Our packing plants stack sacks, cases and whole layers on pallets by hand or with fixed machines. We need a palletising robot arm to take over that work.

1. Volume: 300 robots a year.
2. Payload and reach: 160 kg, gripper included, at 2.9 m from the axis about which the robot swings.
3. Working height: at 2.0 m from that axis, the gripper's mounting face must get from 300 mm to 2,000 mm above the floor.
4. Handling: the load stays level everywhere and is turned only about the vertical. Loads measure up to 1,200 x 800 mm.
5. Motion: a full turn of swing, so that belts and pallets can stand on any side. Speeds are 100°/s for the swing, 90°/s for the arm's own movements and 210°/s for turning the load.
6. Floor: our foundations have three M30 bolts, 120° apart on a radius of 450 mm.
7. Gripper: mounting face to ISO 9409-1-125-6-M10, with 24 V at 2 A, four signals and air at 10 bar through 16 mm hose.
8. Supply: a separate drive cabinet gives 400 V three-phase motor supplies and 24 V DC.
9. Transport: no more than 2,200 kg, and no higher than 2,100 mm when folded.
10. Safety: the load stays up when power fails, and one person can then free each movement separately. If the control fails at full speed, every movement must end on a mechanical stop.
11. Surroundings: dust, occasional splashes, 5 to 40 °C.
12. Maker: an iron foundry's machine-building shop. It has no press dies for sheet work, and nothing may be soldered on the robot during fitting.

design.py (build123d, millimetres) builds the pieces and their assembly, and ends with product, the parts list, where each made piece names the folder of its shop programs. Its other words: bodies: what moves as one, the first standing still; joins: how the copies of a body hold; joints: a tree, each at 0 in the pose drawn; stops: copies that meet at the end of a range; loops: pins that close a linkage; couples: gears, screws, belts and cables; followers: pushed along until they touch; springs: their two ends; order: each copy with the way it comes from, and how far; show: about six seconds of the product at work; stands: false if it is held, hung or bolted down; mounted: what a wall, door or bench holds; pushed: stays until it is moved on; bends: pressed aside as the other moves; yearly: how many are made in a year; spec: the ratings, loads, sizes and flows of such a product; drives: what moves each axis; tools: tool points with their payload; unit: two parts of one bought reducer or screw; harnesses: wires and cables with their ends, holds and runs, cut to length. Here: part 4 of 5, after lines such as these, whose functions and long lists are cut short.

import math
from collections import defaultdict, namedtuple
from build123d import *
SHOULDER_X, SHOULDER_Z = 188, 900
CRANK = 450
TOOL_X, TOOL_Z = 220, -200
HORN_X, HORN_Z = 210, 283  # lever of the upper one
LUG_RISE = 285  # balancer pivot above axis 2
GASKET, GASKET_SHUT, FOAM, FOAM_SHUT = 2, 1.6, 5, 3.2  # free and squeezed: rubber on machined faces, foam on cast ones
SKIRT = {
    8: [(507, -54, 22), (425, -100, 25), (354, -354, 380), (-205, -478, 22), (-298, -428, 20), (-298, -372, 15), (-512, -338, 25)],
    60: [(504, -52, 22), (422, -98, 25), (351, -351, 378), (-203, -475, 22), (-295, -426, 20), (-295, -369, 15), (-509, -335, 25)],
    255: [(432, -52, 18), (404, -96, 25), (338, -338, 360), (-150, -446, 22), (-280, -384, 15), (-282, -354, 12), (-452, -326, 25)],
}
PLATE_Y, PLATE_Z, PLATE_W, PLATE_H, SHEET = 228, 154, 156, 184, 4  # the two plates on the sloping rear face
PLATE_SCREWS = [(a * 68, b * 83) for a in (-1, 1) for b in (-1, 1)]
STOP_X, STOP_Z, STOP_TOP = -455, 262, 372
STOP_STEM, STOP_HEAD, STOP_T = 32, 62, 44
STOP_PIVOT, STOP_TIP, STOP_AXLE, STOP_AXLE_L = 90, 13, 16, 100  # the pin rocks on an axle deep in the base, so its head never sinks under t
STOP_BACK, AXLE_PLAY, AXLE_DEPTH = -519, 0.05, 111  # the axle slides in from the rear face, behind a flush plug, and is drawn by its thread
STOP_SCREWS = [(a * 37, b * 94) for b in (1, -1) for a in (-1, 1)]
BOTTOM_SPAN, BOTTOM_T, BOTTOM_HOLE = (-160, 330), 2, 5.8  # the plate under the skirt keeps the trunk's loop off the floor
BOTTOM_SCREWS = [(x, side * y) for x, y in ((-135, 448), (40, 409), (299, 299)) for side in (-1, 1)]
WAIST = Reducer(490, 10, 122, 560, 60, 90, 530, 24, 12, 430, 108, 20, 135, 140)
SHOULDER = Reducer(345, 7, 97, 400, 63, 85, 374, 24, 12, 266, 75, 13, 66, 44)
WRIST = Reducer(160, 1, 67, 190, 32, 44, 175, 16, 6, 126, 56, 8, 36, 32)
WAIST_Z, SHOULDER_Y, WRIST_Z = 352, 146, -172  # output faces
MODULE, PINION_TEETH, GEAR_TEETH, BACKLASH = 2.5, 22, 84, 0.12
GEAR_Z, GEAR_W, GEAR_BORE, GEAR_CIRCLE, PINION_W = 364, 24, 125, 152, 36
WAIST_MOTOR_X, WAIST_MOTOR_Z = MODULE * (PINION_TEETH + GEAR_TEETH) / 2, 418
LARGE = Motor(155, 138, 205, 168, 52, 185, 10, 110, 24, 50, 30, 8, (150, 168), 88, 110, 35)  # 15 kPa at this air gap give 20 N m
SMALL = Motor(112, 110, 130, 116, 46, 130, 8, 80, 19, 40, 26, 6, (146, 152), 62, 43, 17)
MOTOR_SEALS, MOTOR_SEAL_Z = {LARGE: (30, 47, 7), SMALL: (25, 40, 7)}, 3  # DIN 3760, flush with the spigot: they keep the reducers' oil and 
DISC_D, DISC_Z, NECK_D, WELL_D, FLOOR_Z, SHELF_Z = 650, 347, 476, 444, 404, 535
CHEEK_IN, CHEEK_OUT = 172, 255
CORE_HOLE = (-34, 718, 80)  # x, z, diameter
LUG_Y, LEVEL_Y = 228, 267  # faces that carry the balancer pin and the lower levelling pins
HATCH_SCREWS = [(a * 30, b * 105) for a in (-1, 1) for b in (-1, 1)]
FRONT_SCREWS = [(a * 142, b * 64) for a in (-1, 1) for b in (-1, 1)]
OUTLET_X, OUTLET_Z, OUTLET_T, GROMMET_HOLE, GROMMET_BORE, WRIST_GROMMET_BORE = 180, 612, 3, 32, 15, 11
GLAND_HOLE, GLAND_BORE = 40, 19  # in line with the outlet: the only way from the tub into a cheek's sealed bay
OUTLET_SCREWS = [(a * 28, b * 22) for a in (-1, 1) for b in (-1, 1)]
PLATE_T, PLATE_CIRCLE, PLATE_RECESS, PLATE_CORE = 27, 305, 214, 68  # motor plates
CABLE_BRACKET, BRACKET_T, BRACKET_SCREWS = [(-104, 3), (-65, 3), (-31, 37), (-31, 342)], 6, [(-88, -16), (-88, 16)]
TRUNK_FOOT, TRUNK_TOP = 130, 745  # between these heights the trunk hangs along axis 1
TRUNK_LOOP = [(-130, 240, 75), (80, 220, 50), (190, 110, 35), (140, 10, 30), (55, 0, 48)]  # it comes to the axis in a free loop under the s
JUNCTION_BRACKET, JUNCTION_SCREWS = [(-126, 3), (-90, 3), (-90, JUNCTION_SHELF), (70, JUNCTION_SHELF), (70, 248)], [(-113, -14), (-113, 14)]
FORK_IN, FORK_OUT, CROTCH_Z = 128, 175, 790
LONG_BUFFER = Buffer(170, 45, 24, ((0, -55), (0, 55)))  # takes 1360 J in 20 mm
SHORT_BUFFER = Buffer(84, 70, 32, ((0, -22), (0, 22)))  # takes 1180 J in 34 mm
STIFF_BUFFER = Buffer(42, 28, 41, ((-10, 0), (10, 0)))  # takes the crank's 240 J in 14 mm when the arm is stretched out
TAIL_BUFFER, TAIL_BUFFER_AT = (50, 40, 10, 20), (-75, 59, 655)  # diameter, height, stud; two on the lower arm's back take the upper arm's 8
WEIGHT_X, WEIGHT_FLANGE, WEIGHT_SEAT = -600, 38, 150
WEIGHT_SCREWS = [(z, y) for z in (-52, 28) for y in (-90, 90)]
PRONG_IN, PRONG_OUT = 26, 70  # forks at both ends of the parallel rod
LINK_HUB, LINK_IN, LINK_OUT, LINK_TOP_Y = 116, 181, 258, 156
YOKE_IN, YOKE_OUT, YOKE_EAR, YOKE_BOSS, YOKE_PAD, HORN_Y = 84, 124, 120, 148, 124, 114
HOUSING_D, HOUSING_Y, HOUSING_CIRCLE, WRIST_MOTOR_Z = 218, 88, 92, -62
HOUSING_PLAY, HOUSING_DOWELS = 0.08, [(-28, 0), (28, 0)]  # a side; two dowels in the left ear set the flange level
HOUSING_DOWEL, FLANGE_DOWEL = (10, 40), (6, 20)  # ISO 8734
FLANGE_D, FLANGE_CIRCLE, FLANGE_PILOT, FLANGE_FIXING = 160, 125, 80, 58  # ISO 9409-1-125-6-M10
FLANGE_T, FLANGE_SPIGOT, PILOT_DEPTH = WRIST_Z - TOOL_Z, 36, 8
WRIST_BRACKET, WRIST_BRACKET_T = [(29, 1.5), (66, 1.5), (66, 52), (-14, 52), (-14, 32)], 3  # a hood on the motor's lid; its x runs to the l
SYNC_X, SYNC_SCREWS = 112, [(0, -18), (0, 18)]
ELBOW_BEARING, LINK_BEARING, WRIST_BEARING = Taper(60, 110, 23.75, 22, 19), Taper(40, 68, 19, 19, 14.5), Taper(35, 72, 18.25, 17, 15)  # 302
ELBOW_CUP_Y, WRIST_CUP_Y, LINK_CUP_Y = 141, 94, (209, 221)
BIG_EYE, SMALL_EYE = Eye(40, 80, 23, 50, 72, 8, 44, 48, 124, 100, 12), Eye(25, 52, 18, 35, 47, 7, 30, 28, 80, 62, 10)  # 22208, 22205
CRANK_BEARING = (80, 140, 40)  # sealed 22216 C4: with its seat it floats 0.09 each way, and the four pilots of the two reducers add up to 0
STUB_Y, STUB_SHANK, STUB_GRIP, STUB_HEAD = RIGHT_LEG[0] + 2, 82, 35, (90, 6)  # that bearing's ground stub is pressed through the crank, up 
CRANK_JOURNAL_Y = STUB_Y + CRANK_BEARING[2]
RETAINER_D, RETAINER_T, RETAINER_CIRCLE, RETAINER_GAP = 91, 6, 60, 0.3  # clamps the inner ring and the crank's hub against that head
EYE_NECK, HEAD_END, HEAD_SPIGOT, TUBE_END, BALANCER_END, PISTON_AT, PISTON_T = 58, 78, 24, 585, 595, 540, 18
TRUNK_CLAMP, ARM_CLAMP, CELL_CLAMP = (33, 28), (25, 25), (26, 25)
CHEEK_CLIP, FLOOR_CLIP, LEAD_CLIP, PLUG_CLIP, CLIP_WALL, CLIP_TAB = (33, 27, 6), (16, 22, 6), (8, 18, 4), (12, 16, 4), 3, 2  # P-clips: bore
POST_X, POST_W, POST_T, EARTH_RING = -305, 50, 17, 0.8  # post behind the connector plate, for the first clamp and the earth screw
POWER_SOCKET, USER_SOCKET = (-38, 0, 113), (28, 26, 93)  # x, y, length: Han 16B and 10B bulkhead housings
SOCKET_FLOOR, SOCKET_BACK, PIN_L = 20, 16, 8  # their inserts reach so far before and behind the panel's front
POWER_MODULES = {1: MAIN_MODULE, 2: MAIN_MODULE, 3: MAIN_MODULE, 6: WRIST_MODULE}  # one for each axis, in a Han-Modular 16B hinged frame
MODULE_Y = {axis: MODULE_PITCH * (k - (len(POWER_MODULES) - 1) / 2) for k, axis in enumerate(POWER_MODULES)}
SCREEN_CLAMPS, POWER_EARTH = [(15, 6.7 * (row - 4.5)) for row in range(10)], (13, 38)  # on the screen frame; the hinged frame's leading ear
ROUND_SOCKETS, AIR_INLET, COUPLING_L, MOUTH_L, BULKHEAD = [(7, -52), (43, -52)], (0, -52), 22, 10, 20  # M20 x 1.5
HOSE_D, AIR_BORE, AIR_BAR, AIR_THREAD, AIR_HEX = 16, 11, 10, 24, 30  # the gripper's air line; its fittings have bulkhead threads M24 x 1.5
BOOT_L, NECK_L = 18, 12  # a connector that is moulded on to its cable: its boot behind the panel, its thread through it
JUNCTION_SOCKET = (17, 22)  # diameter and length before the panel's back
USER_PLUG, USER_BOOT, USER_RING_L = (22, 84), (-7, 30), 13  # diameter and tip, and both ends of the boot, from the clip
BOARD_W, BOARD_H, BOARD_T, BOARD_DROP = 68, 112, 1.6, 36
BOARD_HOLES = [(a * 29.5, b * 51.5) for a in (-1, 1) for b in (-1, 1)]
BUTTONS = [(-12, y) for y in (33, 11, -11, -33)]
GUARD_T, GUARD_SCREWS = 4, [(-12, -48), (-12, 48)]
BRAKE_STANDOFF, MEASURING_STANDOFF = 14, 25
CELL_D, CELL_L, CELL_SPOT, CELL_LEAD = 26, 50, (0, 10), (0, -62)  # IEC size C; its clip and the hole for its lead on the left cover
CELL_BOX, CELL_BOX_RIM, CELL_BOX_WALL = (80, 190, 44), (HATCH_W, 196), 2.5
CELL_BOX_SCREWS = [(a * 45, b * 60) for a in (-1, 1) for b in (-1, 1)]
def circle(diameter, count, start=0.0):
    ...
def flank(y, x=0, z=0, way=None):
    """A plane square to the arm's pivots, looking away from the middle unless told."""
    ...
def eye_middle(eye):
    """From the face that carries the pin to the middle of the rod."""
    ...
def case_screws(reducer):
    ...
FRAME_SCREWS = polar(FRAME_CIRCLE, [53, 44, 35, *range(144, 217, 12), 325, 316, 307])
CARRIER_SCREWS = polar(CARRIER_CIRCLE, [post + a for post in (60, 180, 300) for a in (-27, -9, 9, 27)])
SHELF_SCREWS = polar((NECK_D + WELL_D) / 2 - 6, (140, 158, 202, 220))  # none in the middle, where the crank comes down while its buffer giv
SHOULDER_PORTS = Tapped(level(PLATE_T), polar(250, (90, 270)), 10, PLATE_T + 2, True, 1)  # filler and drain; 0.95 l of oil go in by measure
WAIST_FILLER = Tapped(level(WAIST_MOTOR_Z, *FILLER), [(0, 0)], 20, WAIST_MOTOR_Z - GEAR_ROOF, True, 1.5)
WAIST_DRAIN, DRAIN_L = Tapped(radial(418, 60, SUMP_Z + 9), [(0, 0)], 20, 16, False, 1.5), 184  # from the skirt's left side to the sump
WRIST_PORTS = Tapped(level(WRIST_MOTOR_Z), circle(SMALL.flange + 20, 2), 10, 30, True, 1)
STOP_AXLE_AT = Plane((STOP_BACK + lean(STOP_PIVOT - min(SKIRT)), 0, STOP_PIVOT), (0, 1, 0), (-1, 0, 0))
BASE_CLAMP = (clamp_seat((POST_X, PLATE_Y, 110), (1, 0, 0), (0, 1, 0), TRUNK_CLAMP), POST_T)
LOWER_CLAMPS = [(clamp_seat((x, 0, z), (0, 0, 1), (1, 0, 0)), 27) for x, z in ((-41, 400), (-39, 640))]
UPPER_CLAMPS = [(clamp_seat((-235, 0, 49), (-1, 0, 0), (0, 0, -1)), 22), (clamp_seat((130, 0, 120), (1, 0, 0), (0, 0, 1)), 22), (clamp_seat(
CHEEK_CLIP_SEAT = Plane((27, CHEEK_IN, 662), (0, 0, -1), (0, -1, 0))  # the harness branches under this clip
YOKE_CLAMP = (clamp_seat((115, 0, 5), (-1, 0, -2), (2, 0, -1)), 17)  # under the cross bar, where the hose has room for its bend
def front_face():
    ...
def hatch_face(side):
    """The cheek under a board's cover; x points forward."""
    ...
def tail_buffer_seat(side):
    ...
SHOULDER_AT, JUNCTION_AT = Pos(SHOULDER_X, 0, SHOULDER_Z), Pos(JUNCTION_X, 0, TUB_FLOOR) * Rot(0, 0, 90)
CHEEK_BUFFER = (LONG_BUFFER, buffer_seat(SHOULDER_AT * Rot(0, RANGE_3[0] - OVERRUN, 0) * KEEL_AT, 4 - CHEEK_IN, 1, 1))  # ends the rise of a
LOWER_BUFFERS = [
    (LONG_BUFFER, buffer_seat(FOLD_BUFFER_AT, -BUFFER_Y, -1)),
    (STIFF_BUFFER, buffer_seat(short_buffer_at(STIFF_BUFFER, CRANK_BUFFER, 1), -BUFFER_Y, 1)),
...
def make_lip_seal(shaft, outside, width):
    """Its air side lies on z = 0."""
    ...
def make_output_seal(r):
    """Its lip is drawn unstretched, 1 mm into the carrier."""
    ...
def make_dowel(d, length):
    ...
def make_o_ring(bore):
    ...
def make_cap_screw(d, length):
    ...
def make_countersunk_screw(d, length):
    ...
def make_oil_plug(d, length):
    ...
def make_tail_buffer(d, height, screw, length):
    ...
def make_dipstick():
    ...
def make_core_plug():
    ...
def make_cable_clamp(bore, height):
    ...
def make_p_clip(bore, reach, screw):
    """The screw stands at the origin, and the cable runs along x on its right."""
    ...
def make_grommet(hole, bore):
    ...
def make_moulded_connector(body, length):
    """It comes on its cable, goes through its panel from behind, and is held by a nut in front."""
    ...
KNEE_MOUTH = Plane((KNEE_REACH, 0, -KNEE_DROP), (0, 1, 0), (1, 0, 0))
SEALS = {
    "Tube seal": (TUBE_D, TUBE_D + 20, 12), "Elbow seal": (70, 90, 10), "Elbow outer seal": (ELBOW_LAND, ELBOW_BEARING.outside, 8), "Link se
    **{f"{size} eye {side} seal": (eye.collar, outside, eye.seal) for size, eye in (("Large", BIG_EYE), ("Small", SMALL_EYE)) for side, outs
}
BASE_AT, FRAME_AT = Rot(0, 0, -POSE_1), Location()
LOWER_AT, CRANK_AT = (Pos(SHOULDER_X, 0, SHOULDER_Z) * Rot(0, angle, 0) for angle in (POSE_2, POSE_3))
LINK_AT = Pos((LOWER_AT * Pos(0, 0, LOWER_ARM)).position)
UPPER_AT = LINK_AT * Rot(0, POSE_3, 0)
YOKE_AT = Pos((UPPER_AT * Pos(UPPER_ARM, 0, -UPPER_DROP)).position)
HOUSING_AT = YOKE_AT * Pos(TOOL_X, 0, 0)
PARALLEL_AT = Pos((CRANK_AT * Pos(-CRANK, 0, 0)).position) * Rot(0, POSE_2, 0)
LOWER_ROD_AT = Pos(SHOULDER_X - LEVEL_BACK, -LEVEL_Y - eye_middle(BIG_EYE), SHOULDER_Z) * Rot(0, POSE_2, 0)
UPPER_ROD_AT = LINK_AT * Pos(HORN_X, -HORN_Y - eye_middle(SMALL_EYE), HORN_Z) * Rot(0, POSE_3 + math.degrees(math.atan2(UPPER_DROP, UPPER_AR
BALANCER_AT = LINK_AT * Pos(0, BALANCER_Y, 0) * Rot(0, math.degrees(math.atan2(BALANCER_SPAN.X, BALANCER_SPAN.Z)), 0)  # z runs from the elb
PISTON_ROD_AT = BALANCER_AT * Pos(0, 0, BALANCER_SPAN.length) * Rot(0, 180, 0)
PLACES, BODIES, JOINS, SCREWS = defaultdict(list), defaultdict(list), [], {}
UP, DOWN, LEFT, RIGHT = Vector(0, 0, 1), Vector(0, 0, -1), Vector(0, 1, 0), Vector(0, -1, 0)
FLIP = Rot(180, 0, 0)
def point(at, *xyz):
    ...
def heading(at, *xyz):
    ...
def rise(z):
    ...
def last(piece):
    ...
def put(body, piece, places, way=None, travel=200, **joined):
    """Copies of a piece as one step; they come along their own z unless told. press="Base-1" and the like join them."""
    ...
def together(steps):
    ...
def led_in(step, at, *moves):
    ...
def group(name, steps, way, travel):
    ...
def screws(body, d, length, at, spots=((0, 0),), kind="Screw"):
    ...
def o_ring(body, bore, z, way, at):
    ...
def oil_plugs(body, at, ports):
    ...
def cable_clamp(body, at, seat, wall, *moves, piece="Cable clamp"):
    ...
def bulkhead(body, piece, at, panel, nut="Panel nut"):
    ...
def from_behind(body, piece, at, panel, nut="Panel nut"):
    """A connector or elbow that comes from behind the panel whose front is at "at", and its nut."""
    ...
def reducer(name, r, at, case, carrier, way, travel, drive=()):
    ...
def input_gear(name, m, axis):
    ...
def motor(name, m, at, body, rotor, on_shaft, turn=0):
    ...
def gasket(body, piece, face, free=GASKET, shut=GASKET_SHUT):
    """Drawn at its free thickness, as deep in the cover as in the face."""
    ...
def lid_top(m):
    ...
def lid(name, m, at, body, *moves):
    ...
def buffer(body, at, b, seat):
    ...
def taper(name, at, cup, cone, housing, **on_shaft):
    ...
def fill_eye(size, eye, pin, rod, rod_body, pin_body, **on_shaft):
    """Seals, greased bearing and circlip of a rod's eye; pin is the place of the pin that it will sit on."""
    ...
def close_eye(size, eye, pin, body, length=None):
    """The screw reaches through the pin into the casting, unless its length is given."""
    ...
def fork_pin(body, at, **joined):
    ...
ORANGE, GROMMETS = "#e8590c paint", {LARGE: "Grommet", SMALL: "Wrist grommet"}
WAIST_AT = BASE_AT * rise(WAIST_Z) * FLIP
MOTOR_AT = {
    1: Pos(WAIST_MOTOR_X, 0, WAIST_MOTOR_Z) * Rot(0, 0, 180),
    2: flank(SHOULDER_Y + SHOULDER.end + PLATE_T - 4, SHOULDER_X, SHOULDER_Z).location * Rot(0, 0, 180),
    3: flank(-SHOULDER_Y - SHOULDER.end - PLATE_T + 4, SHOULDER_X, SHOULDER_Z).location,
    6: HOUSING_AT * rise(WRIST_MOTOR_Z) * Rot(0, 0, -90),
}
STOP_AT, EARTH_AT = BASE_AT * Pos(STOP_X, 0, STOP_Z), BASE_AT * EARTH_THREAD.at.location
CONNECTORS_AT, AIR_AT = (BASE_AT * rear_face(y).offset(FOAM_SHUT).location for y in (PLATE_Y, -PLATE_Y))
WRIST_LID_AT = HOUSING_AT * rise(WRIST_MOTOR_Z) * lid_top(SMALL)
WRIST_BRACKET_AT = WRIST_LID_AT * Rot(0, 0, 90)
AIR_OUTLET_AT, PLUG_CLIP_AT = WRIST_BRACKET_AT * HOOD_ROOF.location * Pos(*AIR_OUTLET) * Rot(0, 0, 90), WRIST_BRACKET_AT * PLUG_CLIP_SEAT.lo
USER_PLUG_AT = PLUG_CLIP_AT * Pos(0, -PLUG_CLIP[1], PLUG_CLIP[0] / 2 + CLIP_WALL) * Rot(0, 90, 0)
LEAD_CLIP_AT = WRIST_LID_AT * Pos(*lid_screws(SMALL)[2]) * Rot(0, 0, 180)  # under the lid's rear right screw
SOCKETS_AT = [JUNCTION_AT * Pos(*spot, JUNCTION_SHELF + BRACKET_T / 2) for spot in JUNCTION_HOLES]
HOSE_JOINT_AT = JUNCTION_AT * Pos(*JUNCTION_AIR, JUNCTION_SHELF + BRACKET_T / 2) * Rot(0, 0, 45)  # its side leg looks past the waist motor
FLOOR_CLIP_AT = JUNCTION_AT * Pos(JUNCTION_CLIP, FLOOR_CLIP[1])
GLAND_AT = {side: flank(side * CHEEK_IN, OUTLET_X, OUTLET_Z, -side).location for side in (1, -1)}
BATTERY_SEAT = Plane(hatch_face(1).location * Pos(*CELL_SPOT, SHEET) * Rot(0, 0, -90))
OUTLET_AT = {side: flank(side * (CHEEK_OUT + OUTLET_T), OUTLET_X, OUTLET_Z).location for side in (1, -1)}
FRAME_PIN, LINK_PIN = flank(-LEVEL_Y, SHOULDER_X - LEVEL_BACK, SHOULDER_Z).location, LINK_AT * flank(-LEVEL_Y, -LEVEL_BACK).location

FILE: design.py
TOP_PIN, HORN_PIN = LINK_AT * flank(-LINK_TOP_Y, HORN_X, HORN_Z, 1).location, YOKE_AT * flank(-HORN_Y, HORN_X, HORN_Z).location
LUG_PINS = [flank(side * LUG_Y, SHOULDER_X, SHOULDER_Z + LUG_RISE).location for side in (1, -1)]
ELBOW_PIN, CRANK_PIN, TAIL_PIN = UPPER_AT * flank(LUG_Y).location, CRANK_AT * flank(0, -CRANK).location, UPPER_AT * flank(0, -CRANK).location


def fit_base():
    steps = put("base", "Base", BASE_AT) + put("base", "Cable tube", BASE_AT, travel=300, press="Base-1")  # pressed in with sealant
    steps += put("base", "Drain plug", BASE_AT * WAIST_DRAIN.at.location, travel=30) + screws("base", 6, 12, EARTH_AT * rise(EARTH_RING))
    steps += cable_clamp("base", BASE_AT, *BASE_CLAMP, (0, 10, 0), (0, 0, -200), piece="Trunk clamp")
    under = BASE_AT * rise(min(SKIRT)) * FLIP
    steps += put("base", "Bottom plate", under, travel=30) + screws("base", 5, 10, under * rise(BOTTOM_T), BOTTOM_SCREWS)
    stop = put("stop", "Stop pin", BASE_AT * Plane.YZ.offset(STOP_X - STOP_T / 2).location * Pos(0, STOP_PIVOT))
    stop += put("base", "Stop bellows", STOP_AT * rise((GASKET_SHUT - GASKET) / 2), DOWN, 250)
    steps += group("stop", stop, UP, 250) + put("base", "Stop axle", BASE_AT * STOP_AXLE_AT.offset(0.5 - AXLE_DEPTH).location, travel=130)
    steps += put("base", "Axle plug", BASE_AT * STOP_AXLE_AT.location, travel=30)
    for half in (STOP_AT, STOP_AT * Rot(0, 0, 180)):
        steps += put("base", "Bellows plate", half * rise(GASKET_SHUT), heading(half, 0, 1, 0), 110)
    return steps + screws("base", 6, 14, STOP_AT * rise(GASKET_SHUT + 3), STOP_SCREWS)


def fit_waist():
    carrier, turn = rise(WAIST_Z) * FLIP, 180 + 180 / PINION_TEETH
    centre = put("centre gear", "Waist centre shaft", carrier) + put("frame", "Waist centre bearing", [carrier, carrier * rise(WAIST.length) * FLIP])
    unit = reducer("Waist", WAIST, carrier, "base", "frame", UP, 300, centre) + o_ring("base", *CASE_RINGS[WAIST][0], WAIST_AT)
    unit += o_ring("frame", *CARRIER_RINGS[WAIST], 0, 1, carrier)
    steps = group("waist reducer", unit, UP, 300) + screws("base", WAIST.screw, 50, rise(WAIST_Z - WAIST.flange_start), case_screws(WAIST))
    steps += put("centre gear", "Centre gear", rise(GEAR_Z)) + screws("centre gear", 8, 25, rise(GEAR_Z + GEAR_W - 9), CENTRE_GEAR_HOLES.spots)
    steps += put("frame", "Frame", FRAME_AT, travel=300) + led_in(screws("frame", 16, 80, rise(FLOOR_Z), FRAME_SCREWS), FRAME_AT, (0, 0, 330), (-600, 0, 0))
    steps += put("frame", "Tube seal", rise(WAIST_MOTOR_Z - 1) * FLIP, UP, 900, press="Frame-1") + put("frame", "Dipstick", WAIST_FILLER.at.location, travel=80)
    pinion = MOTOR_AT[1] * Rot(0, 0, turn) * rise(LARGE.keyed - LARGE.reach - PINION_W)
    steps += motor("Main", LARGE, MOTOR_AT[1], "frame", "rotor 1", put("rotor 1", "Pinion", pinion, DOWN, 60) + put("rotor 1", "Pinion washer", pinion * FLIP) + screws("rotor 1", 8, 30, pinion * FLIP * rise(7), kind="Sunk screw"), turn)
    bracket = put("frame", "Cable bracket", rise(WAIST_MOTOR_Z)) + cable_clamp("frame", FRAME_AT, FRAME_CLAMP, BRACKET_T, piece="Trunk clamp")
    steps += group("cable bracket", bracket, UP, 900) + screws("frame", 6, 14, rise(WAIST_MOTOR_Z + BRACKET_T), BRACKET_SCREWS)
    junction = put("frame", "Junction bracket", JUNCTION_AT) + cable_clamp("frame", JUNCTION_AT, JUNCTION_CLAMP, BRACKET_T) + from_behind("frame", "Air elbow", HOSE_JOINT_AT, BRACKET_T, "Air nut")
    steps += group("junction", junction, UP, 900) + screws("frame", 6, 14, JUNCTION_AT * rise(BRACKET_T), JUNCTION_SCREWS)
    for clip, at in (("Cheek clip", CHEEK_CLIP_SEAT.location), ("Floor clip", FLOOR_CLIP_AT)):
        steps += put("frame", clip, at, travel=60) + screws("frame", 6, 12, at * rise(CLIP_TAB))
    steps += put("frame", "Large pin", FRAME_PIN, press="Frame-1")
    for side, pin in zip((1, -1), LUG_PINS):
        steps += put("frame", "Small pin", pin, press="Frame-1") + put("frame", "Core plug", flank(side * CHEEK_IN, *CORE_HOLE[:2], -side).location, travel=40, press="Frame-1")
        steps += put("frame", "Outlet plate", OUTLET_AT[side] * rise(-OUTLET_T), travel=40) + screws("frame", 4, 10, OUTLET_AT[side], OUTLET_SCREWS)
        steps += put("frame", "Grommet", OUTLET_AT[side], travel=40, press=last("Outlet plate")) + put("frame", "Bay gland", GLAND_AT[side], travel=40, press="Frame-1")
    return steps + buffer("frame", FRAME_AT, *CHEEK_BUFFER)


def fit_shoulder():
    arm = put("lower arm", "Lower arm", LOWER_AT)
    for seat, wall in LOWER_CLAMPS:
        arm += cable_clamp("lower arm", LOWER_AT, seat, wall, (40, 0, 0), (0, 0, 900))
    for b, seat in LOWER_BUFFERS:
        arm += buffer("lower arm", LOWER_AT, b, seat)
    arm += put("lower arm", "Tail buffer", [LOWER_AT * tail_buffer_seat(side).location for side in (1, -1)], travel=30)
    bearing = CRANK_AT * flank(CRANK_JOURNAL_Y).location  # pressed on by its inner ring, up to the shoulder
    crank = put("crank", "Crank", CRANK_AT) + put("crank", "Crank stub", CRANK_AT * flank(STUB_Y, way=1).location, RIGHT, 130, press="Crank-1")
    crank += together(put("crank", "Crank bearing inner", bearing, LEFT, 80, press="Crank stub-1") + put("lower arm", "Crank bearing outer", bearing))
    crank += put("crank", "Bearing retainer", bearing * FLIP, travel=30) + screws("crank", 6, 14, bearing * FLIP * rise(RETAINER_T), RETAINER_THREADS.spots)
    crank += put("crank", "Counterweight", CRANK_AT, heading(CRANK_AT, -1, 0, 0), 400)
    crank += led_in(screws("crank", 20, 70, CRANK_AT * weight_face(WEIGHT_X + WEIGHT_FLANGE, 1).location, WEIGHT_SCREWS), CRANK_AT, (75, 0, 0), (0, 0, 300))
    steps = group("lower arm and crank", arm + group("crank", crank, RIGHT, 700), UP, 700)
    for axis, side, body in ((2, 1, "lower arm"), (3, -1, "crank")):
        at, output = flank(side * SHOULDER_Y, SHOULDER_X, SHOULDER_Z).location, {2: LOWER_AT, 3: CRANK_AT}[axis] * flank(side * SHOULDER_Y).location
        unit = reducer("Shoulder", SHOULDER, output, "frame", body, None, 200) + [step for ring in CARRIER_RINGS[SHOULDER] for step in o_ring(body, ring, 0, 1, output)]
        steps += group(f"reducer {axis}", unit, heading(output), 200)
        PLACES["Shoulder reducer case"][-1] = at
        # the second reducer's screws are torqued after the crank has been swung through its range, which centres it on the first
        steps += screws(body, 16, 100, output * rise(SHOULDER.length), CARRIER_SCREWS) + screws("frame", SHOULDER.screw, 50, at * rise(SHOULDER.flange_end), case_screws(SHOULDER))
        steps += o_ring("frame", *CASE_RINGS[SHOULDER][0], at) + put("frame", "Motor plate", at * rise(SHOULDER.end))
        steps += screws("frame", 10, 30, at * rise(SHOULDER.end + PLATE_T - 12), circle(PLATE_CIRCLE, 8, 22.5))
        steps += oil_plugs("frame", at * rise(SHOULDER.end), SHOULDER_PORTS) + motor("Main", LARGE, MOTOR_AT[axis], "frame", f"rotor {axis}", input_gear("Shoulder", LARGE, axis))
    return steps

def fit_upper_arm():
    arm = put("upper arm", "Upper arm", UPPER_AT)
    ways = [[(0, 0, -200)], [(0, 0, 50), (-700, 0, 0)], [(0, 0, 48), (0, -200, 0)], [(6, 0, 16), (0, -200, 0)]]
    for (seat, wall), moves in zip(UPPER_CLAMPS, ways):
        arm += cable_clamp("upper arm", UPPER_AT, seat, wall, *moves)
    steps = group("upper arm", arm, UP, 400)
    # the inner seals face away from their bearings, so that spent grease lifts the lip and leaves into the fork
    for side, shaft in ((1, "Left elbow shaft"), (-1, "Right elbow shaft")):
        at = UPPER_AT * flank(0, way=side).location
        steps += put("upper arm", shaft, at) + put("lower arm", "Elbow seal", at * rise(ELBOW_CUP_Y - 2) * FLIP, heading(at), press="Lower arm-1") + taper("Elbow", at * rise(ELBOW_CUP_Y), "lower arm", "upper arm", "Lower arm-1", press=f"{shaft}-1")
        steps += put("upper arm", "Seal ring", at * rise(ELBOW_NUT_Y - 3)) + put("upper arm", "Lock nut KM12", at * rise(ELBOW_NUT_Y))
        steps += put("lower arm", "Elbow outer seal", at * rise(FORK_OUT - 0.5) * FLIP, heading(at), press="Lower arm-1") + put("lower arm", "Grease nipple", LOWER_AT * grease_port(side).location, travel=30)
    return steps


def fit_parallel_rod():
    rod = put("parallel rod", "Parallel rod", PARALLEL_AT)
    for pin, body, copy in ((CRANK_PIN, "crank", "Fork pin-2"), (TAIL_PIN, "upper arm", "Fork pin-1")):
        rod += fill_eye("Large", BIG_EYE, pin * FLIP * rise(-eye_middle(BIG_EYE)), "Parallel rod-1", "parallel rod", body, press=copy)
    steps = group("parallel rod", rod + fork_pin("upper arm", TAIL_PIN), heading(UPPER_AT, -1, 0, 0), 28)
    steps[-1:] = led_in(steps[-1:], UPPER_AT, (-26, 0, 0), (-8, 0, 18), (0, 0, 30), (-540, 0, 264))
    steps += fork_pin("crank", CRANK_PIN, press="Crank-1")
    for y, held in ((PRONG_IN, "Fork pin-1"), (-PRONG_OUT, "Thrust sleeve-1")):
        cap = TAIL_PIN * Rot(0, 0, 180) * rise(y)
        holes = tail_cap_cuts()[1]
        steps += put("upper arm", "Tail cap", cap, heading(cap, 1, 0, 0), 100, clamp=held) + screws("upper arm", 12, 40, cap * holes.at.location, holes.spots)  # 40 N m
    return steps


def fit_wrist():
    sync = YOKE_AT * flank(-YOKE_OUT + 4, SYNC_X).location
    yoke = put("wrist", "Yoke", YOKE_AT) + put("wrist", "Small pin", HORN_PIN, press="Yoke-1") + cable_clamp("wrist", YOKE_AT, *YOKE_CLAMP)
    steps = group("yoke", yoke + put("wrist", "Sync plate", sync) + screws("wrist", 4, 8, sync * rise(2), SYNC_SCREWS), (1, 0, 0), 300)
    for side in (1, -1):
        at = YOKE_AT * flank(0, way=side).location
        steps += put("upper arm", "Wrist shaft", at) + put("wrist", "Wrist seal", at * rise(WRIST_CUP_Y - 9), press="Yoke-1") + taper("Wrist", at * rise(WRIST_CUP_Y), "wrist", "upper arm", "Yoke-1", press=last("Wrist shaft"))
        steps += put("upper arm", "Lock nut KM7", at * rise(WRIST_NUT_Y)) + put("wrist", "Wrist cap", at * rise(YOKE_OUT), press="Yoke-1")
    at, flange = HOUSING_AT * rise(WRIST_Z), HOUSING_AT * rise(TOOL_Z)
    steps += put("wrist", "Wrist housing", HOUSING_AT, DOWN, 250)
    steps += put("wrist", "Housing dowel", [HOUSING_AT * flank(HOUSING_Y - HOUSING_DOWEL[1] / 2, *spot).location for spot in HOUSING_DOWELS], travel=70, press="Yoke-1")
    for side in (1, -1):
        steps += screws("wrist", 8, 45, YOKE_AT * flank(side * (YOKE_OUT - 9), TOOL_X).location, circle(HOUSING_CIRCLE, 12, 15))
    steps += o_ring("wrist", WRIST_RING, WRIST.end, 1, at) + reducer("Wrist", WRIST, at, "wrist", "flange", DOWN, 150) + screws("wrist", WRIST.screw, 25, at * rise(WRIST.flange_start) * FLIP, case_screws(WRIST))
    steps += put("flange", "Flange dowel", at * FLIP * Pos(*FLANGE_PIN[0], -9), travel=30, press="Wrist reducer carrier-1")
    steps += put("flange", "Tool flange", flange, DOWN, 60) + screws("flange", 12, 20, flange * rise(PILOT_DEPTH + 13) * FLIP, circle(FLANGE_FIXING, 6))
    return steps + oil_plugs("wrist", HOUSING_AT, WRIST_PORTS) + motor("Wrist", SMALL, MOTOR_AT[6], "wrist", "rotor 6", input_gear("Wrist", SMALL, 6))


def fit_linkage():
    hub = LINK_AT * flank(0, way=-1).location
    rod = put("upper rod", "Upper rod", UPPER_ROD_AT) + fill_eye("Small", SMALL_EYE, TOP_PIN, "Upper rod-1", "upper rod", "link") + fill_eye("Small", SMALL_EYE, HORN_PIN, "Upper rod-1", "upper rod", "wrist")
    link = put("link", "Link", LINK_AT) + put("link", "Large pin", LINK_PIN, press="Link-1") + put("link", "Small pin", TOP_PIN, press="Link-1")
    link += taper("Link", hub * rise(LINK_CUP_Y[0]) * FLIP, "link", "upper arm", "Link-1") + put("link", "Link seal", hub * rise(LINK_IN), LEFT, press="Link-1")
    link += put("upper arm", "Link spacer", hub * rise(LINK_CUP_Y[0])) + taper("Link", hub * rise(LINK_CUP_Y[1]), "link", "upper arm", "Link-1")
    steps = group("link", link + group("upper rod", rod, LEFT, 100) + close_eye("Small", SMALL_EYE, TOP_PIN, "link"), RIGHT, 200)
    steps += put("upper arm", "Lock nut KM8", hub * rise(LINK_NUT_Y)) + put("link", "Link cap", hub * rise(LINK_OUT), press="Link-1") + close_eye("Small", SMALL_EYE, HORN_PIN, "wrist")
    rod = put("lower rod", "Lower rod", LOWER_ROD_AT) + fill_eye("Large", BIG_EYE, FRAME_PIN, "Lower rod-1", "lower rod", "frame") + fill_eye("Large", BIG_EYE, LINK_PIN, "Lower rod-1", "lower rod", "link")
    return steps + group("lower rod", rod, RIGHT, 350) + close_eye("Large", BIG_EYE, FRAME_PIN, "frame") + close_eye("Large", BIG_EYE, LINK_PIN, "link")


def fit_balancer():
    # a press holds the piston in and the rod out while the eye is tightened against the rod's flats to 200 N m, as the piston was before
    # the head goes on last, and the unit is hung with the lower arm upright, where it pulls 650 N; listed in the shipping pose
    back, seat = heading(BALANCER_AT, 0, 0, -1), BALANCER_AT * rise(SPRING_SEAT) * FLIP
    unit = put("balancer", "Balancer tube", BALANCER_AT) + put("balancer", "Balancer gland", BALANCER_AT, weld="Balancer tube-1")  # MIG, all round
    unit += put("balancer", "Rod bush", BALANCER_AT * rise(BUSH_AT), press="Balancer gland-1") + put("balancer", "Rod scraper", BALANCER_AT * rise(BALANCER_END), press="Balancer gland-1")
    unit += put("balancer", "Outer spring", seat, travel=600) + put("balancer", "Inner spring", seat, travel=600)
    unit += group("piston", put("piston", "Piston rod", PISTON_ROD_AT) + put("piston", "Piston", PISTON_ROD_AT), back, 800)
    unit += put("piston", "Balancer eye", PISTON_ROD_AT, heading(BALANCER_AT)) + put("balancer", "Balancer head", BALANCER_AT, back)
    for at in HEAD_SCREWS:
        unit += screws("balancer", 8, 20, BALANCER_AT * at.location)
    unit += put("balancer", "Balancer eye", BALANCER_AT, back) + fill_eye("Small", SMALL_EYE, ELBOW_PIN, "Balancer eye-2", "balancer", "upper arm")
    unit += fill_eye("Small", SMALL_EYE, LUG_PINS[0], "Balancer eye-1", "piston", "frame")
    return group("balancer", unit, LEFT, 200) + close_eye("Small", SMALL_EYE, ELBOW_PIN, "upper arm", 35) + close_eye("Small", SMALL_EYE, LUG_PINS[0], "frame")


def fit_sockets():
    """They come with the frame's harness, and are led under the junction's shelf through the front opening."""
    steps = []
    for at in SOCKETS_AT:
        socket, nut = from_behind("frame", "Junction socket", at, BRACKET_T)
        steps += led_in([socket], FRAME_AT, (0, 0, -24), (42, 0, 0), (0, 0, 18), (210, 0, 0)) + led_in([nut], FRAME_AT, (0, 0, 90), (300, 0, 0))
    return steps


def board_on_cover(piece, cover, standoff, drop, flipped):
    holes, under = [(x, y + drop) for x, y in BOARD_HOLES], cover * rise(-standoff - BOARD_T)
    steps = put("frame", f"Standoff {standoff}", [cover * Pos(*hole) * FLIP for hole in holes], travel=40) + screws("frame", 3, 8, cover * rise(SHEET), holes)
    steps += put("frame", piece, cover * Pos(0, drop, -standoff) * FLIP if flipped else under, heading(cover * FLIP), 60)
    return steps + screws("frame", 3, 8, under * FLIP, [(x, -y) for x, y in holes])


def fit_covers():
    """All that closes over the harnesses."""
    front = CONNECTORS_AT * rise(SHEET)
    plate = put("base", "Connector plate", CONNECTORS_AT)
    for spot in ROUND_SOCKETS:
        plate += bulkhead("base", "Signal socket", front * Pos(*spot), SHEET)
    for name, (x, y, _) in (("Power socket", POWER_SOCKET), ("User socket", USER_SOCKET)):
        plate += together(put("base", name, front * Pos(x, y)) + put("base", f"{name} cover", front * Pos(x, y)))
    plate += screws("base", 4, 10, front * rise(5), SOCKET_THREADS.spots)
    air = put("base", "Air plate", AIR_AT) + bulkhead("base", "Air coupling", AIR_AT * Pos(*AIR_INLET, SHEET), SHEET, "Air nut")
    right, left = hatch_face(-1).location, hatch_face(1).location
    brakes = put("frame", "Brake cover", right)
    for at in (right * Pos(*spot, SHEET) for spot in BUTTONS):
        brakes += put("frame", "Button", at, travel=40, solder="Brake board-1") + put("frame", "Button nut", at * rise(-SHEET) * FLIP, travel=30)
    brakes += put("frame", "Button guard", right * rise(SHEET)) + screws("frame", 4, 8, right * rise(SHEET + GUARD_T), GUARD_SCREWS) + board_on_cover("Brake board", right, BRAKE_STANDOFF, 0, False)
    measuring = put("frame", "Measuring cover", left) + cable_clamp("frame", FRAME_AT, BATTERY_SEAT, SHEET, piece="Cell clamp") + board_on_cover("Measuring board", left, MEASURING_STANDOFF, BOARD_DROP, True)
    measuring += put("frame", "Battery", BATTERY_SEAT.location * rise(CELL_CLAMP[1]) * Rot(0, 90, 0), travel=100, clamp="Cell clamp-1")
    box = left * rise(SHEET + GASKET_SHUT)
    steps = [step for at in (CONNECTORS_AT, AIR_AT) for step in gasket("base", "Plate gasket", at * rise(-FOAM_SHUT), FOAM, FOAM_SHUT)]
    steps += [step for at in (right, left) for step in gasket("frame", "Hatch gasket", at * rise(-GASKET_SHUT))]
    for name, parts, body, at, holes in (("connectors", plate, "base", CONNECTORS_AT, PLATE_SCREWS), ("air inlet", air, "base", AIR_AT, PLATE_SCREWS), ("brake release", brakes, "frame", right, HATCH_SCREWS), ("measuring unit", measuring, "frame", left, HATCH_SCREWS)):
        steps += group(name, parts, heading(at), 100) + screws(body, 6, {"base": 16, "frame": 12}[body], at * rise(SHEET), holes)
    steps += gasket("frame", "Battery gasket", left * rise(SHEET)) + put("frame", "Battery box", box, travel=60) + screws("frame", 4, 8, box * rise(CELL_BOX_WALL), CELL_BOX_SCREWS)
    for axis, moves in ((1, [(0, 0, 12), (0, -22, 0), (400, 0, 0)]), (2, []), (3, [])):  # the waist motor's lid passes over the junction while the arm's harness is unplugged
        steps += lid("Main", LARGE, MOTOR_AT[axis], "frame", *moves) + screws("frame", 4, 12, MOTOR_AT[axis] * lid_top(LARGE), lid_screws(LARGE))
    steps += led_in(put("frame", "Well cover", rise(SHELF_Z)), FRAME_AT, (0, 0, 2), (-250, 0, 0)) + screws("frame", 6, 12, rise(SHELF_Z + SHEET), SHELF_SCREWS)
    steps += put("frame", "Front cover", front_face().location, travel=50) + screws("frame", 6, 12, front_face().location * rise(SHEET), FRONT_SCREWS)
    steps += lid("Wrist", SMALL, MOTOR_AT[6], "wrist")
    steps += put("wrist", "Lead clip", LEAD_CLIP_AT, travel=30) + screws("wrist", 4, 16, LEAD_CLIP_AT * rise(CLIP_TAB)) + screws("wrist", 4, 12, WRIST_LID_AT, lid_screws(SMALL)[3:])
    outlets = put("wrist", "Wrist bracket", WRIST_BRACKET_AT) + from_behind("wrist", "Air elbow", AIR_OUTLET_AT, WRIST_BRACKET_T, "Air nut")
    steps += group("outlets", outlets, UP, 200) + screws("wrist", 4, 16, WRIST_BRACKET_AT * rise(WRIST_BRACKET_T), wrist_bracket_holes()[0].spots)
    lead = together(put("wrist", "User plug", USER_PLUG_AT) + put("wrist", "User plug ring", USER_PLUG_AT * rise(USER_PLUG[1] - USER_RING_L)))
    lead += put("wrist", "Plug clip", PLUG_CLIP_AT, heading(USER_PLUG_AT * FLIP), 30, clamp="User plug-1")
    steps += group("user plug", lead, RIGHT, 40) + screws("wrist", 4, 10, PLUG_CLIP_AT * rise(CLIP_TAB))
    return steps + put("wrist", "Nut M4", PLUG_CLIP_AT * rise(-WRIST_BRACKET_T) * FLIP, travel=10)


ORDER = fit_base() + fit_waist() + fit_shoulder() + fit_upper_arm() + fit_parallel_rod() + fit_wrist() + fit_linkage() + fit_balancer() + fit_sockets()
LAID_AFTER = ORDER[-1]["put"][0]
ORDER += fit_covers()


def copies(piece, shape):
    return [at * shape for at in PLACES[piece]]


# ================================================================ wiring
# The cabinet feeds the base's sockets:
#   four drive outputs, 3 x 400 V: 11 A (30 A for a second) to each of motors 1, 2 and 3 on three screened cores of AWG12, 3 A to motor 6 on 4 x 0.5 screened; its stop button cuts them and opens RELEASE
#   each main motor has a 40 A module of the power socket to itself; in the 16 A module, earth and an empty place lie between motor 6 and the brakes' 24 V
#   24 V, 3 A, and RELEASE to the brake board on 3 x 0.75; from there 2 x 0.5 to each brake coil, 0.7 A
#   24 V, 0.3 A, and RS-422 to the measuring board on 6 x 0.25 screened; from there 8 x 0.14 screened to each resolver and thermistor
#   earth to the base and to each motor, whose flange earths the frame or the wrist
#   every screen ends on a contact or screen clamp of its own; those of the motor cables are earthed at both ends
#   3.6 V from the backup cell to the measuring board
#   24 V, 2 A, four signals and air for the gripper, through to the wrist
# The trunk is clamped with axis 1 at zero and hangs 0.615 m along the axis: 293 degrees a metre, if the loop in the base takes none, and 122 over the whole free length.
# It has no sleeve or tie there, so each cable twists by itself; none is over 6.2 across, and each bears 320. The hose's wall is sheared by 4% at most.
# Both harnesses are finished on the bench and part at the junction in the tub; the base's sockets take crimp contacts, which an extraction tool frees.
AXES = (1, 2, 3, 6)
BRAKE_PINS = ["+24V", "RELEASE", *(f"BRAKE{axis}" for axis in AXES), *["GND"] * 6]
LINK_PINS = ["+24V_SMB", "TX_P", "RX_P", "SCREEN", "GND", "TX_N", "RX_N"]
RESOLVER_PLUGS = {"J2": (1, 2), "J3": (3, 6)}
COLOURS = ["white", "brown", "green", "yellow", "grey", "pink", "blue", "red"]  # DIN 47100
MOTOR_COLOURS, BRAKE_COLOURS = ["brown", "black", "grey", "green-yellow"], ["brown", "blue"]
GRIPPER_PINS = [*(f"{kind}{k}" for kind in ("CP", "CS") for k in (1, 2, 3, 4)), "SCREEN"]
ARM_PLUGS = {"arm feedback": "M17 9", "arm power": "M17 7", "arm user": "M17 12"}  # no two inserts are alike
CABLE_D = {"1xAWG12 screened": 5.9, "4x0.5 screened": 6.2, "8x0.34 screened": 7.3, "6x0.25 screened": 6.1, "4x0.25 screened": 5.3, "8x0.14 screened": 5.4, "3x0.75": 5.7, "4x0.5": 5.7, "2x0.5": 5}
HOSE = {"kind": f"black PU hose {HOSE_D}x{AIR_BORE}", "d": HOSE_D}


def resolver_pins(axis):
    """Nets and pins of a motor's four pairs and their screen at the measuring board; the two motors of a plug share an exciter."""
    exciter, second = divmod(AXES.index(axis), 2)
    pairs = [*((f"{name}_P", f"{name}_N") for name in (f"EXC{exciter + 1}", f"SIN{axis}", f"COS{axis}")), (f"PTC{axis}", "GND")]
    return [(net, 1 + 5 * second + k + 9 * row) for k, pair in enumerate(pairs) for row, net in enumerate(pair)] + [("SCREEN", 5 + 9 * second)]


def copy_at(piece, at):
    return f"{piece}-{1 + min(range(len(PLACES[piece])), key=lambda k: (PLACES[piece][k].position - at.position).length)}"


def clamp_hold(at, piece="Cable clamp", size=ARM_CLAMP):
    return {"by": copy_at(piece, at), "at": point(at, 0, 0, size[1]), "along": heading(at, 1, 0, 0)}


def clip_hold(at, piece, size, along):
    return {"by": copy_at(piece, at), "at": point(at, 0, -size[1], size[0] / 2 + CLIP_WALL), "along": list(along)}


def grommet_hold(at, way, piece="Grommet"):
    return {"by": copy_at(piece, at), "at": point(at, 0, 0, -3), "along": heading(at, 0, 0, way)}


def socket_back(piece, at, depth, by, pins=(), **more):
    return {"on": copy_at(piece, at), "by": by, "at": point(at, 0, 0, -depth), "out": heading(at, 0, 0, -1), **({"pins": {str(pin): point(at, x, y, -depth) for pin, (x, y) in pins}} if pins else {}), **more}


def power_module(axis, screens):
    """The back of an axis's module in the power socket, with the clamps that take its cables' screens."""
    module, y = POWER_MODULES[axis], MODULE_Y[axis]
    contacts = [*enumerate(module.spots, 1), *((f"S{k}", (a, b - y)) for k, (a, b) in enumerate(screens, 1))]
    return socket_back("Power socket", CONNECTORS_AT * Pos(*POWER_SOCKET[:2], SHEET) * Pos(0, y), SOCKET_BACK, "ferrule", contacts, amps=module.amps, mm2=module.mm2)


def hose_end(piece, mouth):
    """The hose is pushed in to the floor of a fitting's mouth."""
    return {"on": copy_at(piece, mouth), "by": "fitting", "at": point(mouth, 0, 0, -MOUTH_L), "out": heading(mouth)}


def cable(kind, start, end, cores, amps, colours=COLOURS):
    """Cores are (net, pin, pin), and take the colours in turn."""
    colours = iter(colours)
    return {"kind": f"{kind} robot cable", "d": CABLE_D[kind], "from": start, "to": end, "cores": [[net, str(a), str(b), "screen" if net == "SCREEN" else next(colours), 0 if net in ("PE", "SCREEN") else amps] for net, a, b in cores]}


def covered(cover, *via):
    return {"via": list(via), "cover": cover}


def phases(axis):
    return [f"U{axis}", f"V{axis}", f"W{axis}"]


def straight(nets, first=1):
    """Cores that have the same pin at both ends."""
    return [(net, pin, pin) for pin, net in enumerate(nets, first)]


def motor_leads(axis):
    """Ends, hold and runs in a motor's terminal box."""
    at, (m, name, power) = MOTOR_AT[axis], (SMALL, "Wrist", "Mini-Fit 2x3") if axis == 6 else (LARGE, "Main", "Mega-Fit 2x4")
    ends = {f"{end} {axis}": {"on": copy_at(f"{name} motor housing", at), "by": by, "at": point(at, x, socket_y(m), m.length + m.depth / 2), "out": heading(at, 0, -1, 0), "row": heading(at, 1, 0, 0)} for end, by, x in (("motor", power, -12), ("feedback", "Micro-Fit 2x6", 14))}
    return ends, {f"box {axis}": grommet_hold(at * cable_entry(m).location, -1, GROMMETS[m])}, [[f"box {axis}", length, end] for length, end in zip(BOX_LEADS[name], ends)]


def frame_harness():
    front = CONNECTORS_AT * rise(SHEET)
    ends = {
        **{f"power {axis}": power_module(axis, SCREEN_CLAMPS[3 * n:3 * n + 3]) for n, axis in enumerate(AXES)},
        "user power": socket_back("User socket", front * Pos(*USER_SOCKET[:2]), SOCKET_BACK, "ferrule", [*enumerate(circle(14, 4, 45), 1)]),
        "link": socket_back("Signal socket", front * Pos(*ROUND_SOCKETS[0]), 14, "ferrule", [*enumerate(circle(11, 7), 1)]),
        "user signals": socket_back("Signal socket", front * Pos(*ROUND_SOCKETS[1]), 14, "ferrule", [*enumerate(circle(11, 5), 1)]),
        "air in": hose_end("Air coupling", AIR_AT * Pos(*AIR_INLET, SHEET - COUPLING_L) * FLIP),
        "arm air": hose_end("Air elbow", HOSE_JOINT_AT * rise(-BRACKET_T) * KNEE_MOUTH.location),
        **{name: socket_back("Junction socket", at, BRACKET_T + BOOT_L, "mould") for name, at in zip(ARM_PLUGS, SOCKETS_AT)},
        "brakes": {"board": "Brake board-1", "ref": "J1"},
        "J1": {"board": "Measuring board-1", "ref": "J1"},
        **{ref: {"board": "Measuring board-1", "ref": ref, "keyed": "marked sleeves and lead length"} for ref in RESOLVER_PLUGS},
    }
    holds = {
        "base": clamp_hold(BASE_AT * BASE_CLAMP[0].location, "Trunk clamp", TRUNK_CLAMP),
        "frame": clamp_hold(FRAME_CLAMP.location, "Trunk clamp", TRUNK_CLAMP),
        "cheek": clip_hold(CHEEK_CLIP_SEAT.location, "Cheek clip", CHEEK_CLIP, DOWN),
        "tub": {"at": [75, 130, 590], "along": [1, -0.15, -0.15]},
        "floor": clip_hold(FLOOR_CLIP_AT, "Floor clip", FLOOR_CLIP, RIGHT),
        **{f"gland {axis}": grommet_hold(GLAND_AT[side], -1, "Bay gland") for axis, side in ((2, 1), (3, -1))},
        **{f"outlet {axis}": grommet_hold(OUTLET_AT[side], 1) for axis, side in ((2, 1), (3, -1))},
    }
    runs = [
        *(covered("ties", f"power {axis}", 220, "base") for axis in AXES), ["user power", 220, "base"], ["link", 223, "base"], ["user signals", 227, "base"],
        ["air in", 580, point(BASE_AT, -380, -130, 75), point(BASE_AT, -380, 130, 70), "base"],
        ["base", 1480, *(point(BASE_AT, *place) for place in TRUNK_LOOP), [0, 0, TRUNK_FOOT], [0, 0, 450], "frame"],
        covered("ties", "frame", 385, [-8, 45, 812], [-12, 115, 775], "cheek"), covered("ties", "cheek", 210, [45, 152, 616], [115, 135, 642], "box 1"), covered("ties", "cheek", 122, "tub"),
        covered("ties", "cheek", 490, [15, 115, 590], [39, 0, 565], [70, -95, 580], [160, -125, 608], "gland 3"), covered("ties", "tub", 150, [160, 125, 605], "gland 2"), covered("ties", "tub", 218, [200, 152, 548], "floor"),
        ["floor", 195, "arm feedback"], ["floor", 163, "arm power"], ["floor", 130, "arm user"], ["tub", 190, "arm air"],
        ["gland 2", 240, [130, 218, 625], "J1"], ["gland 2", 230, [130, 218, 615], "J2"], ["gland 2", 240, [130, 218, 605], "J3"],
        covered("ties", "gland 3", 285, [130, -214, 615], [0, -205, 665], "brakes"), ["gland 2", 82, "outlet 2"], ["gland 3", 82, "outlet 3"],
        covered("braid", "outlet 2", 375, [184, 420, 660], "box 2"), covered("braid", "outlet 3", 375, [184, -420, 660], "box 3"),
    ]
    cables = [
        cable("3x0.75", "power 6", "brakes", [(net, pin, BRAKE_PINS.index(net) + 1) for net, pin in (("+24V", 7), ("GND", 6), ("RELEASE", 8))], 2.5),
        cable("6x0.25 screened", "link", "J1", straight(LINK_PINS), 0.3),
        cable("4x0.5", "user power", "arm user", straight(GRIPPER_PINS[:4]), 2),
        cable("4x0.25 screened", "user signals", "arm user", [(net, k + 1, k + 5) for k, net in enumerate(GRIPPER_PINS[4:])], 0.25),
        cable("4x0.5 screened", "power 6", "arm power", [*straight([*phases(6), "PE"]), ("SCREEN", "S1", 5)], 3, MOTOR_COLOURS),
        {**HOSE, "from": "air in", "to": "arm air"},
    ]
    wires = []
    for axis in AXES[:3]:
        plugs, box, leads = motor_leads(axis)
        ends, holds, runs = ends | plugs, holds | box, runs + leads
        cables += [cable("1xAWG12 screened", f"power {axis}", f"motor {axis}", [(net, k, k), ("SCREEN", f"S{k}", 4 + k)], 11, MOTOR_COLOURS[k - 1:]) for k, net in enumerate(phases(axis), 1)]
        wires.append(["PE", f"power {axis}.4", f"motor {axis}.4", "AWG12 flex 600 V green-yellow"])
    for axis in AXES:
        signal, (brake, pin), coil = "arm feedback" if axis == 6 else f"feedback {axis}", ("arm power", 6) if axis == 6 else (f"feedback {axis}", 11), BRAKE_PINS.index(f"BRAKE{axis}") + 1
        cables += [
            cable("8x0.14 screened", "J2" if axis in RESOLVER_PLUGS["J2"] else "J3", signal, [(net, at, k + 1) for k, (net, at) in enumerate(resolver_pins(axis))], 0.05),
            cable("2x0.5", "brakes", brake, [(f"BRAKE{axis}", coil, pin), ("GND", coil + 6, pin + 1)], 0.7, BRAKE_COLOURS),
        ]
    return {"name": "Frame harness", "after": LAID_AFTER, "ends": ends, "holds": holds, "runs": runs, "wires": wires, "cables": cables}


def arm_harness():
    ends, holds, runs = motor_leads(6)
    ends |= {
        **{name: {"on": copy_at("Junction socket", at), "by": by, "at": point(at, 0, 0, JUNCTION_SOCKET[1] - BRACKET_T), "out": list(UP), "row": [1, 0, 0]} for (name, by), at in zip(ARM_PLUGS.items(), SOCKETS_AT)},
        "arm air": hose_end("Air elbow", HOSE_JOINT_AT * rise(COUPLING_L - BRACKET_T)),
        "gripper": socket_back("User plug", USER_PLUG_AT, -USER_BOOT[0], "mould", after="@user plug"),
        "air out": {**hose_end("Air elbow", AIR_OUTLET_AT * rise(-WRIST_BRACKET_T) * KNEE_MOUTH.location), "after": "@outlets"},
    }
    holds |= {
        "junction": clamp_hold(JUNCTION_AT * JUNCTION_CLAMP.location),
        **{f"lower {k}": clamp_hold(LOWER_AT * seat.location) for k, (seat, _) in enumerate(LOWER_CLAMPS, 1)},
        **{f"upper {k}": clamp_hold(UPPER_AT * seat.location) for k, (seat, _) in enumerate(UPPER_CLAMPS, 1)},
        "yoke": clamp_hold(YOKE_AT * YOKE_CLAMP[0].location),
        "lead clip": {**clip_hold(LEAD_CLIP_AT, "Lead clip", LEAD_CLIP, (1, 0, 0)), "after": "Lead clip-1"},
    }
    runs += [
        ["arm feedback", 155, "junction"], ["arm power", 125, "junction"], ["arm user", 103, "junction"], ["arm air", 157, "junction"],
        covered("braid", "junction", 556, [160, 30, 905], "lower 1"), covered("ties", "lower 1", 244, "lower 2"),
        covered("braid", "lower 2", 605, point(LOWER_AT, 10, 0, 930), "upper 1"),
        covered("ties", "upper 1", 685, point(UPPER_AT, -335, 0, 135), point(UPPER_AT, -230, 0, 215), "upper 2"), covered("ties", "upper 2", 735, "upper 3"), covered("ties", "upper 3", 575, point(UPPER_AT, 1100, 0, 50), "upper 4"),
        covered("braid", "upper 4", 380, point(UPPER_AT, 1590, 0, -95), "yoke"),
        ["yoke", 112, "box 6"], covered("yellow sleeve", "yoke", 162, point(YOKE_AT, 142, -12, 108), "lead clip"), covered("yellow sleeve", "lead clip", 89, "gripper"), ["yoke", 195, "air out"],
    ]
    cables = [
        cable("4x0.5 screened", "arm power", "motor 6", straight([*phases(6), "PE", "SCREEN"]), 3, MOTOR_COLOURS),
        cable("2x0.5", "arm power", "feedback 6", [("BRAKE6", 6, 11), ("GND", 7, 12)], 0.7, BRAKE_COLOURS),
        cable("8x0.14 screened", "arm feedback", "feedback 6", straight([net for net, _ in resolver_pins(6)]), 0.05),
        cable("8x0.34 screened", "arm user", "gripper", straight(GRIPPER_PINS), 2),
        {**HOSE, "from": "arm air", "to": "air out"},
    ]
    return {"name": "Arm harness", "after": "Well cover-1", "ends": ends, "holds": holds, "runs": runs, "cables": cables}


BOX_LEADS = {"Main": (134, 144), "Wrist": (83, 90)}
CELL_AT = PLACES["Battery"][0]

HARNESSES = [frame_harness(), arm_harness(), {
    "name": "Backup lead", "after": "Battery-1",
    "ends": {"cell": {"on": "Battery-1", "by": "lead", "at": point(CELL_AT, 0, 0, CELL_L / 2), "out": heading(CELL_AT), "row": [1, 0, 0], "pitch": 2}, "board": {"board": "Measuring board-1", "ref": "J4"}},
    "runs": [["cell", 135, point(hatch_face(1).location, *CELL_LEAD, 0), "board"]],
    "wires": [["VBAT", "cell.1", "board.1", "AWG24 red", 0.01], ["GND", "cell.2", "board.2", "AWG24 black", 0.01]],
}, {
    "name": "Earth bond", "after": LAID_AFTER,
    "ends": {"socket": socket_back("Power socket", CONNECTORS_AT * Pos(*POWER_SOCKET[:2], SHEET) * Pos(*POWER_EARTH), SOCKET_BACK, "ferrule"),
             "base": {"on": copy_at("Screw M6x12", EARTH_AT), "by": "ring M6", "at": point(EARTH_AT), "out": heading(EARTH_AT, 1, 0, 0), "row": heading(EARTH_AT)}},
    "runs": [["socket", 200, "base"]],
    "wires": [["PE", "socket.1", "base.1", "4 mm2 green-yellow"]],
}]


if __name__ == "__main__":
    assembly = Compound(children=[
        *copies("Base", make_base()),  # Base
        *copies("Cable tube", make_cable_tube()),  # Cable tube
        *copies("Drain plug", make_oil_plug(20, 10)),  # Drain plug
        *copies("Bottom plate", make_bottom_plate()),  # Bottom plate
        *copies("Screw M5x10", make_cap_screw(5, 10)),  # Screw M5x10
        *copies("Screw M6x12", make_cap_screw(6, 12)),  # Screw M6x12
        *copies("Trunk clamp", make_cable_clamp(*TRUNK_CLAMP)),  # Trunk clamp
        *copies("Sunk screw M6x25", make_countersunk_screw(6, 25)),  # Sunk screw M6x25
        *copies("Stop pin", make_stop_pin()),  # Stop pin
        *copies("Stop bellows", make_stop_bellows()),  # Stop bellows
        *copies("Stop axle", make_dowel(STOP_AXLE, STOP_AXLE_L)),  # Stop axle
        *copies("Axle plug", make_oil_plug(20, 10)),  # Axle plug
        *copies("Bellows plate", make_bellows_plate()),  # Bellows plate
        *copies("Screw M6x14", make_cap_screw(6, 14)),  # Screw M6x14
        *copies("Waist centre shaft", make_centre_shaft()),  # Waist centre shaft
        *copies("Waist centre bearing", make_centre_bearing()),  # Waist centre bearing
        *copies("Waist reducer case", make_reducer_case(WAIST)),  # Waist reducer case
        *copies("Waist reducer carrier", make_reducer_carrier(WAIST)),  # Waist reducer carrier
        *copies("Waist main bearing outer", make_main_race(WAIST, True)),  # Waist main bearing outer
        *copies("Waist main bearing inner", make_main_race(WAIST, False)),  # Waist main bearing inner
        *copies("Waist output seal", make_output_seal(WAIST)),  # Waist output seal
        *copies("Waist cycloid disc", make_cycloid_disc(WAIST)),  # Waist cycloid disc
        *copies("Waist crankshaft", make_crankshaft(WAIST)),  # Waist crankshaft
        *copies("O-ring 498", make_o_ring(498)),  # O-ring 498
        *copies("O-ring 318", make_o_ring(318)),  # O-ring 318
        *copies("Screw M12x50", make_cap_screw(12, 50)),  # Screw M12x50
        *copies("Centre gear", make_centre_gear()),  # Centre gear
        *copies("Screw M8x25", make_cap_screw(8, 25)),  # Screw M8x25
        *copies("Frame", make_frame()),  # Frame
        *copies("Screw M16x80", make_cap_screw(16, 80)),  # Screw M16x80
        *copies("Tube seal", make_lip_seal(*SEALS["Tube seal"])),  # Tube seal
        *copies("Dipstick", make_dipstick()),  # Dipstick
        *copies("Pinion", make_pinion()),  # Pinion
        *copies("Pinion washer", make_pinion_washer()),  # Pinion washer
        *copies("Sunk screw M8x30", make_countersunk_screw(8, 30)),  # Sunk screw M8x30
        *copies("Main motor housing", make_motor_housing(LARGE)),  # Main motor housing
        *copies("Main motor stator", make_motor_stator(LARGE)),  # Main motor stator
        *copies("Main motor rotor", make_motor_rotor(LARGE)),  # Main motor rotor
        *copies("Main motor bearing", make_motor_bearing(LARGE)),  # Main motor bearing
        *copies("Main motor brake", make_motor_brake(LARGE)),  # Main motor brake
        *copies("Main motor resolver", make_resolver()),  # Main motor resolver
        *copies("Main motor seal", make_lip_seal(*MOTOR_SEALS[LARGE])),  # Main motor seal
        *copies("O-ring 118", make_o_ring(118)),  # O-ring 118
        *copies("Grommet", make_grommet(GROMMET_HOLE, GROMMET_BORE)),  # Grommet
        *copies("Wrist grommet", make_grommet(GROMMET_HOLE, WRIST_GROMMET_BORE)),  # Wrist grommet
        *copies("Bay gland", make_grommet(GLAND_HOLE, GLAND_BORE)),  # Bay gland
        *copies("Junction bracket", make_junction_bracket()),  # Junction bracket
        *copies("Junction socket", make_moulded_connector(*JUNCTION_SOCKET)),  # Junction socket
        *copies("Cheek clip", make_p_clip(*CHEEK_CLIP)),  # Cheek clip
        *copies("Floor clip", make_p_clip(*FLOOR_CLIP)),  # Floor clip
        *copies("Screw M10x30", make_cap_screw(10, 30)),  # Screw M10x30
        *copies("Cable bracket", make_cable_bracket()),  # Cable bracket
        *copies("Large pin", make_pin(BIG_EYE)),  # Large pin
        *copies("Small pin", make_pin(SMALL_EYE)),  # Small pin
        *copies("Core plug", make_core_plug()),  # Core plug
        *copies("Outlet plate", make_outlet_plate()),  # Outlet plate
        *copies("Screw M4x10", make_cap_screw(4, 10)),  # Screw M4x10
        *copies("Long buffer", make_buffer(LONG_BUFFER)),  # Long buffer
        *copies("Long keeper", make_keeper(LONG_BUFFER)),  # Long keeper
        *copies("Sunk screw M6x16", make_countersunk_screw(6, 16)),  # Sunk screw M6x16
        *copies("Lower arm", make_lower_arm()),  # Lower arm
        *copies("Cable clamp", make_cable_clamp(*ARM_CLAMP)),  # Cable clamp
        *copies("Sunk screw M6x35", make_countersunk_screw(6, 35)),  # Sunk screw M6x35
        *copies("Stiff buffer", make_buffer(STIFF_BUFFER)),  # Stiff buffer
        *copies("Stiff keeper", make_keeper(STIFF_BUFFER)),  # Stiff keeper
        *copies("Tail buffer", make_tail_buffer(*TAIL_BUFFER)),  # Tail buffer
        *copies("Short keeper", make_keeper(SHORT_BUFFER)),  # Short keeper
        *copies("Short buffer", make_buffer(SHORT_BUFFER)),  # Short buffer
        *copies("Crank", make_crank()),  # Crank
        *copies("Crank stub", make_crank_stub()),  # Crank stub
        *copies("Crank bearing inner", make_spherical_inner(*CRANK_BEARING)),  # Crank bearing inner
        *copies("Crank bearing outer", make_spherical_outer(*CRANK_BEARING)),  # Crank bearing outer
        *copies("Bearing retainer", make_bearing_retainer()),  # Bearing retainer
        *copies("Counterweight", make_counterweight()),  # Counterweight
        *copies("Screw M20x70", make_cap_screw(20, 70)),  # Screw M20x70
        *copies("Shoulder reducer case", make_reducer_case(SHOULDER)),  # Shoulder reducer case
        *copies("Shoulder reducer carrier", make_reducer_carrier(SHOULDER)),  # Shoulder reducer carrier
        *copies("Shoulder main bearing outer", make_main_race(SHOULDER, True)),  # Shoulder main bearing outer
        *copies("Shoulder main bearing inner", make_main_race(SHOULDER, False)),  # Shoulder main bearing inner
        *copies("Shoulder output seal", make_output_seal(SHOULDER)),  # Shoulder output seal
        *copies("Shoulder cycloid disc", make_cycloid_disc(SHOULDER)),  # Shoulder cycloid disc
        *copies("Shoulder crankshaft", make_crankshaft(SHOULDER)),  # Shoulder crankshaft
        *copies("O-ring 152", make_o_ring(152)),  # O-ring 152
        *copies("O-ring 235", make_o_ring(235)),  # O-ring 235
        *copies("Screw M16x100", make_cap_screw(16, 100)),  # Screw M16x100
        *copies("O-ring 280", make_o_ring(280)),  # O-ring 280
        *copies("Motor plate", make_motor_plate()),  # Motor plate
        *copies("Oil plug", make_oil_plug(10, 8)),  # Oil plug
        *copies("Shoulder input gear", make_input_gear(SHOULDER, LARGE)),  # Shoulder input gear
        *copies("Screw M8x20", make_cap_screw(8, 20)),  # Screw M8x20
        *copies("Upper arm", make_upper_arm()),  # Upper arm
        *copies("Sunk screw M6x30", make_countersunk_screw(6, 30)),  # Sunk screw M6x30
        *copies("Left elbow shaft", make_left_elbow_shaft()),  # Left elbow shaft
        *copies("Elbow seal", make_lip_seal(*SEALS["Elbow seal"])),  # Elbow seal
        *copies("Elbow bearing cup", make_taper_cup(ELBOW_BEARING)),  # Elbow bearing cup
        *copies("Elbow bearing cone", make_taper_cone(ELBOW_BEARING)),  # Elbow bearing cone
